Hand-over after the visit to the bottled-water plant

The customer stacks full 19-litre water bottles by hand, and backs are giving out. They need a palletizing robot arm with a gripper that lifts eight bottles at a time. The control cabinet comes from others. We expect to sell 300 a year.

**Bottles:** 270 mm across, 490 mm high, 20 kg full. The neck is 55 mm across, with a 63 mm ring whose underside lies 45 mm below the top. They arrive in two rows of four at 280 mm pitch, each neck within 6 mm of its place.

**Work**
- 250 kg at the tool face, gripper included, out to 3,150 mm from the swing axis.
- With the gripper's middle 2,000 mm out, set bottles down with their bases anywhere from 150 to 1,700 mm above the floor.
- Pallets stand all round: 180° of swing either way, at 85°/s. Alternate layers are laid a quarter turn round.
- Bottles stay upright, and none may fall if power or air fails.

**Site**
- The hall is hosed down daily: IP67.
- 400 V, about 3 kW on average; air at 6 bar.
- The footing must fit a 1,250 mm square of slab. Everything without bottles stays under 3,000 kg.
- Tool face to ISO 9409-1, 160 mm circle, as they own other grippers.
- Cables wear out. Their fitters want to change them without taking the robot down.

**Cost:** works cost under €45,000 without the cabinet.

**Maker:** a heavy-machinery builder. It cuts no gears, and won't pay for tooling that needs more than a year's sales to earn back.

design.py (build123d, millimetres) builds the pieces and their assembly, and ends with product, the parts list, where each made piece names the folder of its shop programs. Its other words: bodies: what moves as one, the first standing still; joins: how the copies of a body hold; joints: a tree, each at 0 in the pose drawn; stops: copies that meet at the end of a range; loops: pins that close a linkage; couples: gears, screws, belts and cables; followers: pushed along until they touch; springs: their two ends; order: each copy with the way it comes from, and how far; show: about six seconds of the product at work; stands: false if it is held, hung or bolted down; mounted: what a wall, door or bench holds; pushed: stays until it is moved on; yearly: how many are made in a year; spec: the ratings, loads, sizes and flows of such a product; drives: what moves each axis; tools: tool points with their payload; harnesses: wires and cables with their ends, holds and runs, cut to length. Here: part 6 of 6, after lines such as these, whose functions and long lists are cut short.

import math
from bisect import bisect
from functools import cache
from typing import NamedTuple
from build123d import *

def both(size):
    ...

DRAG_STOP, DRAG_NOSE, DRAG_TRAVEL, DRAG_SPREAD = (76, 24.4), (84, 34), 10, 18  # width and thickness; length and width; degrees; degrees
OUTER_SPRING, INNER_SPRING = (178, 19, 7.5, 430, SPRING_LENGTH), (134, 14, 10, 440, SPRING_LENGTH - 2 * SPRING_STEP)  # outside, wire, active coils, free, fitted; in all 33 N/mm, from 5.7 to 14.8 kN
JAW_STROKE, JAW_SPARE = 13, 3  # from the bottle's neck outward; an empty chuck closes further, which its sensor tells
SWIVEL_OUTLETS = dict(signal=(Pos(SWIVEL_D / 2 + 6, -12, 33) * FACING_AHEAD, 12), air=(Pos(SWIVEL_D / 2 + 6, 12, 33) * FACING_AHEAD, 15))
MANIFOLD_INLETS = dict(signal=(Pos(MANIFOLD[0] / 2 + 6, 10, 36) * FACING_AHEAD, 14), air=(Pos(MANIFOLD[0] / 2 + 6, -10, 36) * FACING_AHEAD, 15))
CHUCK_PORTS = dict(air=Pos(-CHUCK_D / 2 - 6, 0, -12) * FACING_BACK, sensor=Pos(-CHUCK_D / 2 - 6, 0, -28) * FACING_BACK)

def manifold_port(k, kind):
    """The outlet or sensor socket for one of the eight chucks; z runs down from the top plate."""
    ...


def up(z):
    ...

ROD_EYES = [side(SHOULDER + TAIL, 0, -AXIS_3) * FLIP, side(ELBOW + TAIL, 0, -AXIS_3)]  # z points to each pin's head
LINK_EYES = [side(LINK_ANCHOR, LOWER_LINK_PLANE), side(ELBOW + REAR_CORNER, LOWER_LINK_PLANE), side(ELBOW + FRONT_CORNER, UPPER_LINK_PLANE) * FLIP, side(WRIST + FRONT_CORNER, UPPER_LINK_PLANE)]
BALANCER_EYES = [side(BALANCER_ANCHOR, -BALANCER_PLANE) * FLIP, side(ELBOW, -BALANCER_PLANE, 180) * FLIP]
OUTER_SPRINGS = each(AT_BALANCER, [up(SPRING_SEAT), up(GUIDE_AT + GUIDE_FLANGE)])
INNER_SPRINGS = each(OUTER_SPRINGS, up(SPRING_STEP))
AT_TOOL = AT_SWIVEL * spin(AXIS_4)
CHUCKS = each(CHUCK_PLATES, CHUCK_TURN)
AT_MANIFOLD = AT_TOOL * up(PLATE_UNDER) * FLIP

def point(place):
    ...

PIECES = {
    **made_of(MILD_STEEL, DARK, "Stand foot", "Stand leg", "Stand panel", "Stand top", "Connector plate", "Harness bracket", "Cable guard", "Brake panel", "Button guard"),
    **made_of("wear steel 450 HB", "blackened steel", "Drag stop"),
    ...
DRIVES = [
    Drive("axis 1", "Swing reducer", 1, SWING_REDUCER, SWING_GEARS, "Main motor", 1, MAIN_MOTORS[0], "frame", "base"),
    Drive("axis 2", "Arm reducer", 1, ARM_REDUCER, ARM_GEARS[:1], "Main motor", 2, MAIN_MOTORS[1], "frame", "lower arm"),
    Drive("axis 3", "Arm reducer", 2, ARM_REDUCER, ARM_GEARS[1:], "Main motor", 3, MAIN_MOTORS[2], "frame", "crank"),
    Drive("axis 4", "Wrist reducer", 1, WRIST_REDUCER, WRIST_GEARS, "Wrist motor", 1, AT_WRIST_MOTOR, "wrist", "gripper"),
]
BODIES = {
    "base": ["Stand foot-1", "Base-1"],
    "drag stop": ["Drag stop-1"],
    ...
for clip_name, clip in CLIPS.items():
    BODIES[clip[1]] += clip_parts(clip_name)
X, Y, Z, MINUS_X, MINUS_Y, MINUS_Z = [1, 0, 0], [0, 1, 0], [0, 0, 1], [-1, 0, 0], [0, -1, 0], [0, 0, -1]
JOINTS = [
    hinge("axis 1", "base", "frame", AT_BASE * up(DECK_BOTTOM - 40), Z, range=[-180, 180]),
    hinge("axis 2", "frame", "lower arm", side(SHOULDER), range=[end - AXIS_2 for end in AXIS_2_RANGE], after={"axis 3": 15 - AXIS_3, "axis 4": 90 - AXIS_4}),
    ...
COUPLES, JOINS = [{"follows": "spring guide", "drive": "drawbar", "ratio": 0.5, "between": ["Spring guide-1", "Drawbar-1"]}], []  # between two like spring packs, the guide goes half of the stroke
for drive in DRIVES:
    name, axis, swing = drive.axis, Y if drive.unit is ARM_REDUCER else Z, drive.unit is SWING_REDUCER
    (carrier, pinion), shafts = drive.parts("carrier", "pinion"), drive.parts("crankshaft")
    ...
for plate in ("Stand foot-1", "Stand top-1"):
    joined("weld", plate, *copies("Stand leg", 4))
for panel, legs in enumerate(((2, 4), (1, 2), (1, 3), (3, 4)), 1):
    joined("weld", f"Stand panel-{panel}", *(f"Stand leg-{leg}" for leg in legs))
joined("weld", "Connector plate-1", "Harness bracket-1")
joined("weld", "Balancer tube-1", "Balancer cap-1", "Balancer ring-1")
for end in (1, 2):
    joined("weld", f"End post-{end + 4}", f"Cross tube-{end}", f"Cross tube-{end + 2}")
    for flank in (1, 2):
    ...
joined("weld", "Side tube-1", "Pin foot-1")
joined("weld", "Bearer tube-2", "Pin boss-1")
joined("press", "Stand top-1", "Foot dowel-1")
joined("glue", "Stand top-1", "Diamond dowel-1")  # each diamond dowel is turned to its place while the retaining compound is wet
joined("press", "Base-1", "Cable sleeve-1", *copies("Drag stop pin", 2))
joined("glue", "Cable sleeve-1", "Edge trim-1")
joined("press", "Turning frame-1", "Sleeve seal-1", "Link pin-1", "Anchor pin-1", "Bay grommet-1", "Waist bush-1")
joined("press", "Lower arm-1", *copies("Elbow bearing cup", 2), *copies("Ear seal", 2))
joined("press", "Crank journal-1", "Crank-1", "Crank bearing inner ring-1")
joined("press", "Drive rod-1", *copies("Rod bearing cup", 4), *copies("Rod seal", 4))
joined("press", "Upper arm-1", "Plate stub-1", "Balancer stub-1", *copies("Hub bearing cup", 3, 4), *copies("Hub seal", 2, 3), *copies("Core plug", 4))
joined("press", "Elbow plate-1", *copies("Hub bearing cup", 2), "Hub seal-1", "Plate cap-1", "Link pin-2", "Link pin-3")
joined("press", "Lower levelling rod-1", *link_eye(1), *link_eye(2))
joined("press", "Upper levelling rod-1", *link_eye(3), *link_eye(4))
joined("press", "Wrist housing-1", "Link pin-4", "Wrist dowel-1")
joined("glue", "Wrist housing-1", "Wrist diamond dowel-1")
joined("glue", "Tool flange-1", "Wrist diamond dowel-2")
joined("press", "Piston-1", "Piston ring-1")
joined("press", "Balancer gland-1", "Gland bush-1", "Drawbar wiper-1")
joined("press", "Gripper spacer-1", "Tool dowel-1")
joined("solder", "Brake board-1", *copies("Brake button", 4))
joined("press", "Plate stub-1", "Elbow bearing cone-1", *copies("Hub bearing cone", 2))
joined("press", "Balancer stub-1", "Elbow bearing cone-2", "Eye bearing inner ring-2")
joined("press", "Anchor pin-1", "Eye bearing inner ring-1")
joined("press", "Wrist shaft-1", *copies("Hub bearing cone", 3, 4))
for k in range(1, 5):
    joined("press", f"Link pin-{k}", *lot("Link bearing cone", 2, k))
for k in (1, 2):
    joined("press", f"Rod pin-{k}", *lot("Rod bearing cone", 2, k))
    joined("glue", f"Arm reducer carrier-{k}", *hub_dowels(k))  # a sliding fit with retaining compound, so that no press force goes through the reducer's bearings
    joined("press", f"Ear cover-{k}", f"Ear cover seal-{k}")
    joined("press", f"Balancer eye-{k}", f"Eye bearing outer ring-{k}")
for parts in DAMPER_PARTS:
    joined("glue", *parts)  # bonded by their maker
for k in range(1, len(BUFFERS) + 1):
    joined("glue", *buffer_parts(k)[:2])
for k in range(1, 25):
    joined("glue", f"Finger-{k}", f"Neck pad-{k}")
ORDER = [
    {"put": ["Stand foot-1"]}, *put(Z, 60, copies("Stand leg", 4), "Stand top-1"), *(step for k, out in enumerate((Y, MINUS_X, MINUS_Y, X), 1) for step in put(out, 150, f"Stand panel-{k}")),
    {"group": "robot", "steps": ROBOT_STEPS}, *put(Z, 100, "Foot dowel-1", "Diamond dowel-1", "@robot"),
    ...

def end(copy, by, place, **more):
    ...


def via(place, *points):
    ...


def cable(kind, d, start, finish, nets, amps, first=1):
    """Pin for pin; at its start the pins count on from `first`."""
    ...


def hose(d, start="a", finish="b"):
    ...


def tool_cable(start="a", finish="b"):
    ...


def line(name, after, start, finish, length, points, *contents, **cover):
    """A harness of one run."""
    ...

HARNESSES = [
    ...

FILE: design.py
    *(line(f"Gripper {name}", "Manifold screw-1", end("Swivel rotor-1", start, AT_TOOL * SWIVEL_OUTLETS[name][0]), end("Valve manifold-1", finish, AT_MANIFOLD * MANIFOLD_INLETS[name][0]), length,
           via(AT_TOOL, (180, y, -22)), content)
      for name, start, finish, y, length, content in (("signal", "lead", "M12 5", -11, 190, tool_cable()), ("air", "fitting", "fitting", 11, 230, hose(8)))),
    *(line(f"Chuck {k + 1} {name}", "Manifold screw-1", end("Valve manifold-1", start, AT_MANIFOLD * manifold_port(k, name), keyed="numbered"), end(f"Chuck body-{k + 1}", finish, at * CHUCK_PORTS[name]),
           length + 300 * (k % 4 in (0, 3)), [], content)
      for k, at in enumerate(CHUCKS)
      for name, start, finish, length, content in (("air", "fitting", "fitting", 110, hose(4)), ("sensor", "M8 3", "lead", 80, cable("3x0.14 cable", 3.5, "a", "b", ["TOOL_24V", f"GRIPPED{k + 1}", "TOOL_0V"], (0.02, 0.01, 0.02))))),
]


def jaws(opening):
    return {f"jaw {k}": opening for k in range(1, 25)}


def arm_pose(*angles):
    return {f"axis {k}": angle for k, angle in enumerate(angles, 1)}


PACK_ENDS = [("balancer", "spring guide"), ("spring guide", "drawbar")]
product = {
    "name": "Four-axis palletizing robot with bottle gripper",
    "yearly": 300,
    "pieces": PIECES,
    "bodies": BODIES,
    "joins": JOINS,
    "joints": JOINTS,
    "loops": [{"between": list(bodies), "at": point(at), "axis": Y} for *bodies, at in (
        ("drive rod", "upper arm", ROD_EYES[1]), ("lower levelling rod", "elbow plate", LINK_EYES[1]), ("upper levelling rod", "wrist", LINK_EYES[3]), ("drawbar", "frame", BALANCER_EYES[0]))],
    "couples": COUPLES,
    "followers": [{"joint": "drag stop", "between": ["Drag stop-1", "Stop pin-1"], "pushed": True}],
    "stops": [*({"joint": "drag stop", "at": end, "between": ["Drag stop-1", "Drag stop pin-1"]} for end in both(DRAG_TRAVEL)),
              *({"joint": f"jaw {k}", "at": end, "between": [f"{moving}-{k}", f"{met}-{(k + 2) // 3}"]}
                for k in range(1, 25) for end, moving, met in ((0, "Neck pad", "Bottle"), (JAW_STROKE, "Chuck jaw", "Chuck body")))],
    "springs": [{"copy": f"{name}-{k}", "from": [below, point(at)], "to": [above, point(at * up(spring[-1]))]}
                for name, spring, seats, bodies in (("Outer spring", OUTER_SPRING, OUTER_SPRINGS, PACK_ENDS), ("Inner spring", INNER_SPRING, INNER_SPRINGS, PACK_ENDS))
                for k, (at, (below, above)) in enumerate(zip(seats, bodies), 1)],
    # Weight and payload ask at most 4,500 N m of axis 2 (up to 8,400 less the balancer) and 4,000 of axis 3; the rest of the peak is for speeding up.
    "drives": [  # motor torque x ratio x 0.8, within the reducer's own ratings; one piston moves a chuck's three jaws, which are listed singly
        *({"joint": drive.axis, "by": drive.motor_parts("stator", "rotor"), "rated": rated, "peak": peak, "speed": speed, "brake": True}
          for drive, (rated, peak, speed) in zip(DRIVES, ((4900, 12000, 95), (5100, 12900, 95), (5100, 12900, 95), (600, 1800, 240)))),
        *({"joint": f"jaw {k}", "by": [f"Chuck body-{(k + 2) // 3}", f"Chuck jaw-{k}"], "rated": 300, "peak": 400, "speed": 50} for k in range(1, 25))],
    "tools": [{"on": "Tool flange-1", "at": point(AT_TOOL), "payload_kg": 250}],  # gripper and bottles, as drawn, are part of this payload
    "harnesses": HARNESSES,
    "order": ORDER,
    "show": [
        {"move": arm_pose(-70, 18, 0, 65), "seconds": 1.3},
        {"move": arm_pose(-70, 52, 62, 65), "seconds": 1.4},
        {"move": jaws(JAW_STROKE), "seconds": 0.3},
        {"move": jaws(0), "seconds": 0.3},
        {"move": arm_pose(-70, -14, -8, 65), "seconds": 1.5},  # the gripper's middle is drawn in to 1.6 m, and stays there while the bottles swing
        {"move": arm_pose(110, -14, -8, -115), "seconds": 2.2},
        {"move": arm_pose(110, 45, 55, -115), "seconds": 1.3},
        {"move": arm_pose(0, 0, 0, 0), "seconds": 1.7}],
    "stands": False,
    "mounted": ["Stand foot-1"],  # by eight M24 anchors, which belong to the floor
    "spec": {"grams": 2415000, "volts": 400, "watts": 3000, "ip": 67, "mates": [["Tool flange-1", "PCD 160"]]},  # the arm's 1,650 kg, with stand and gripper estimated at 690 and 75
}
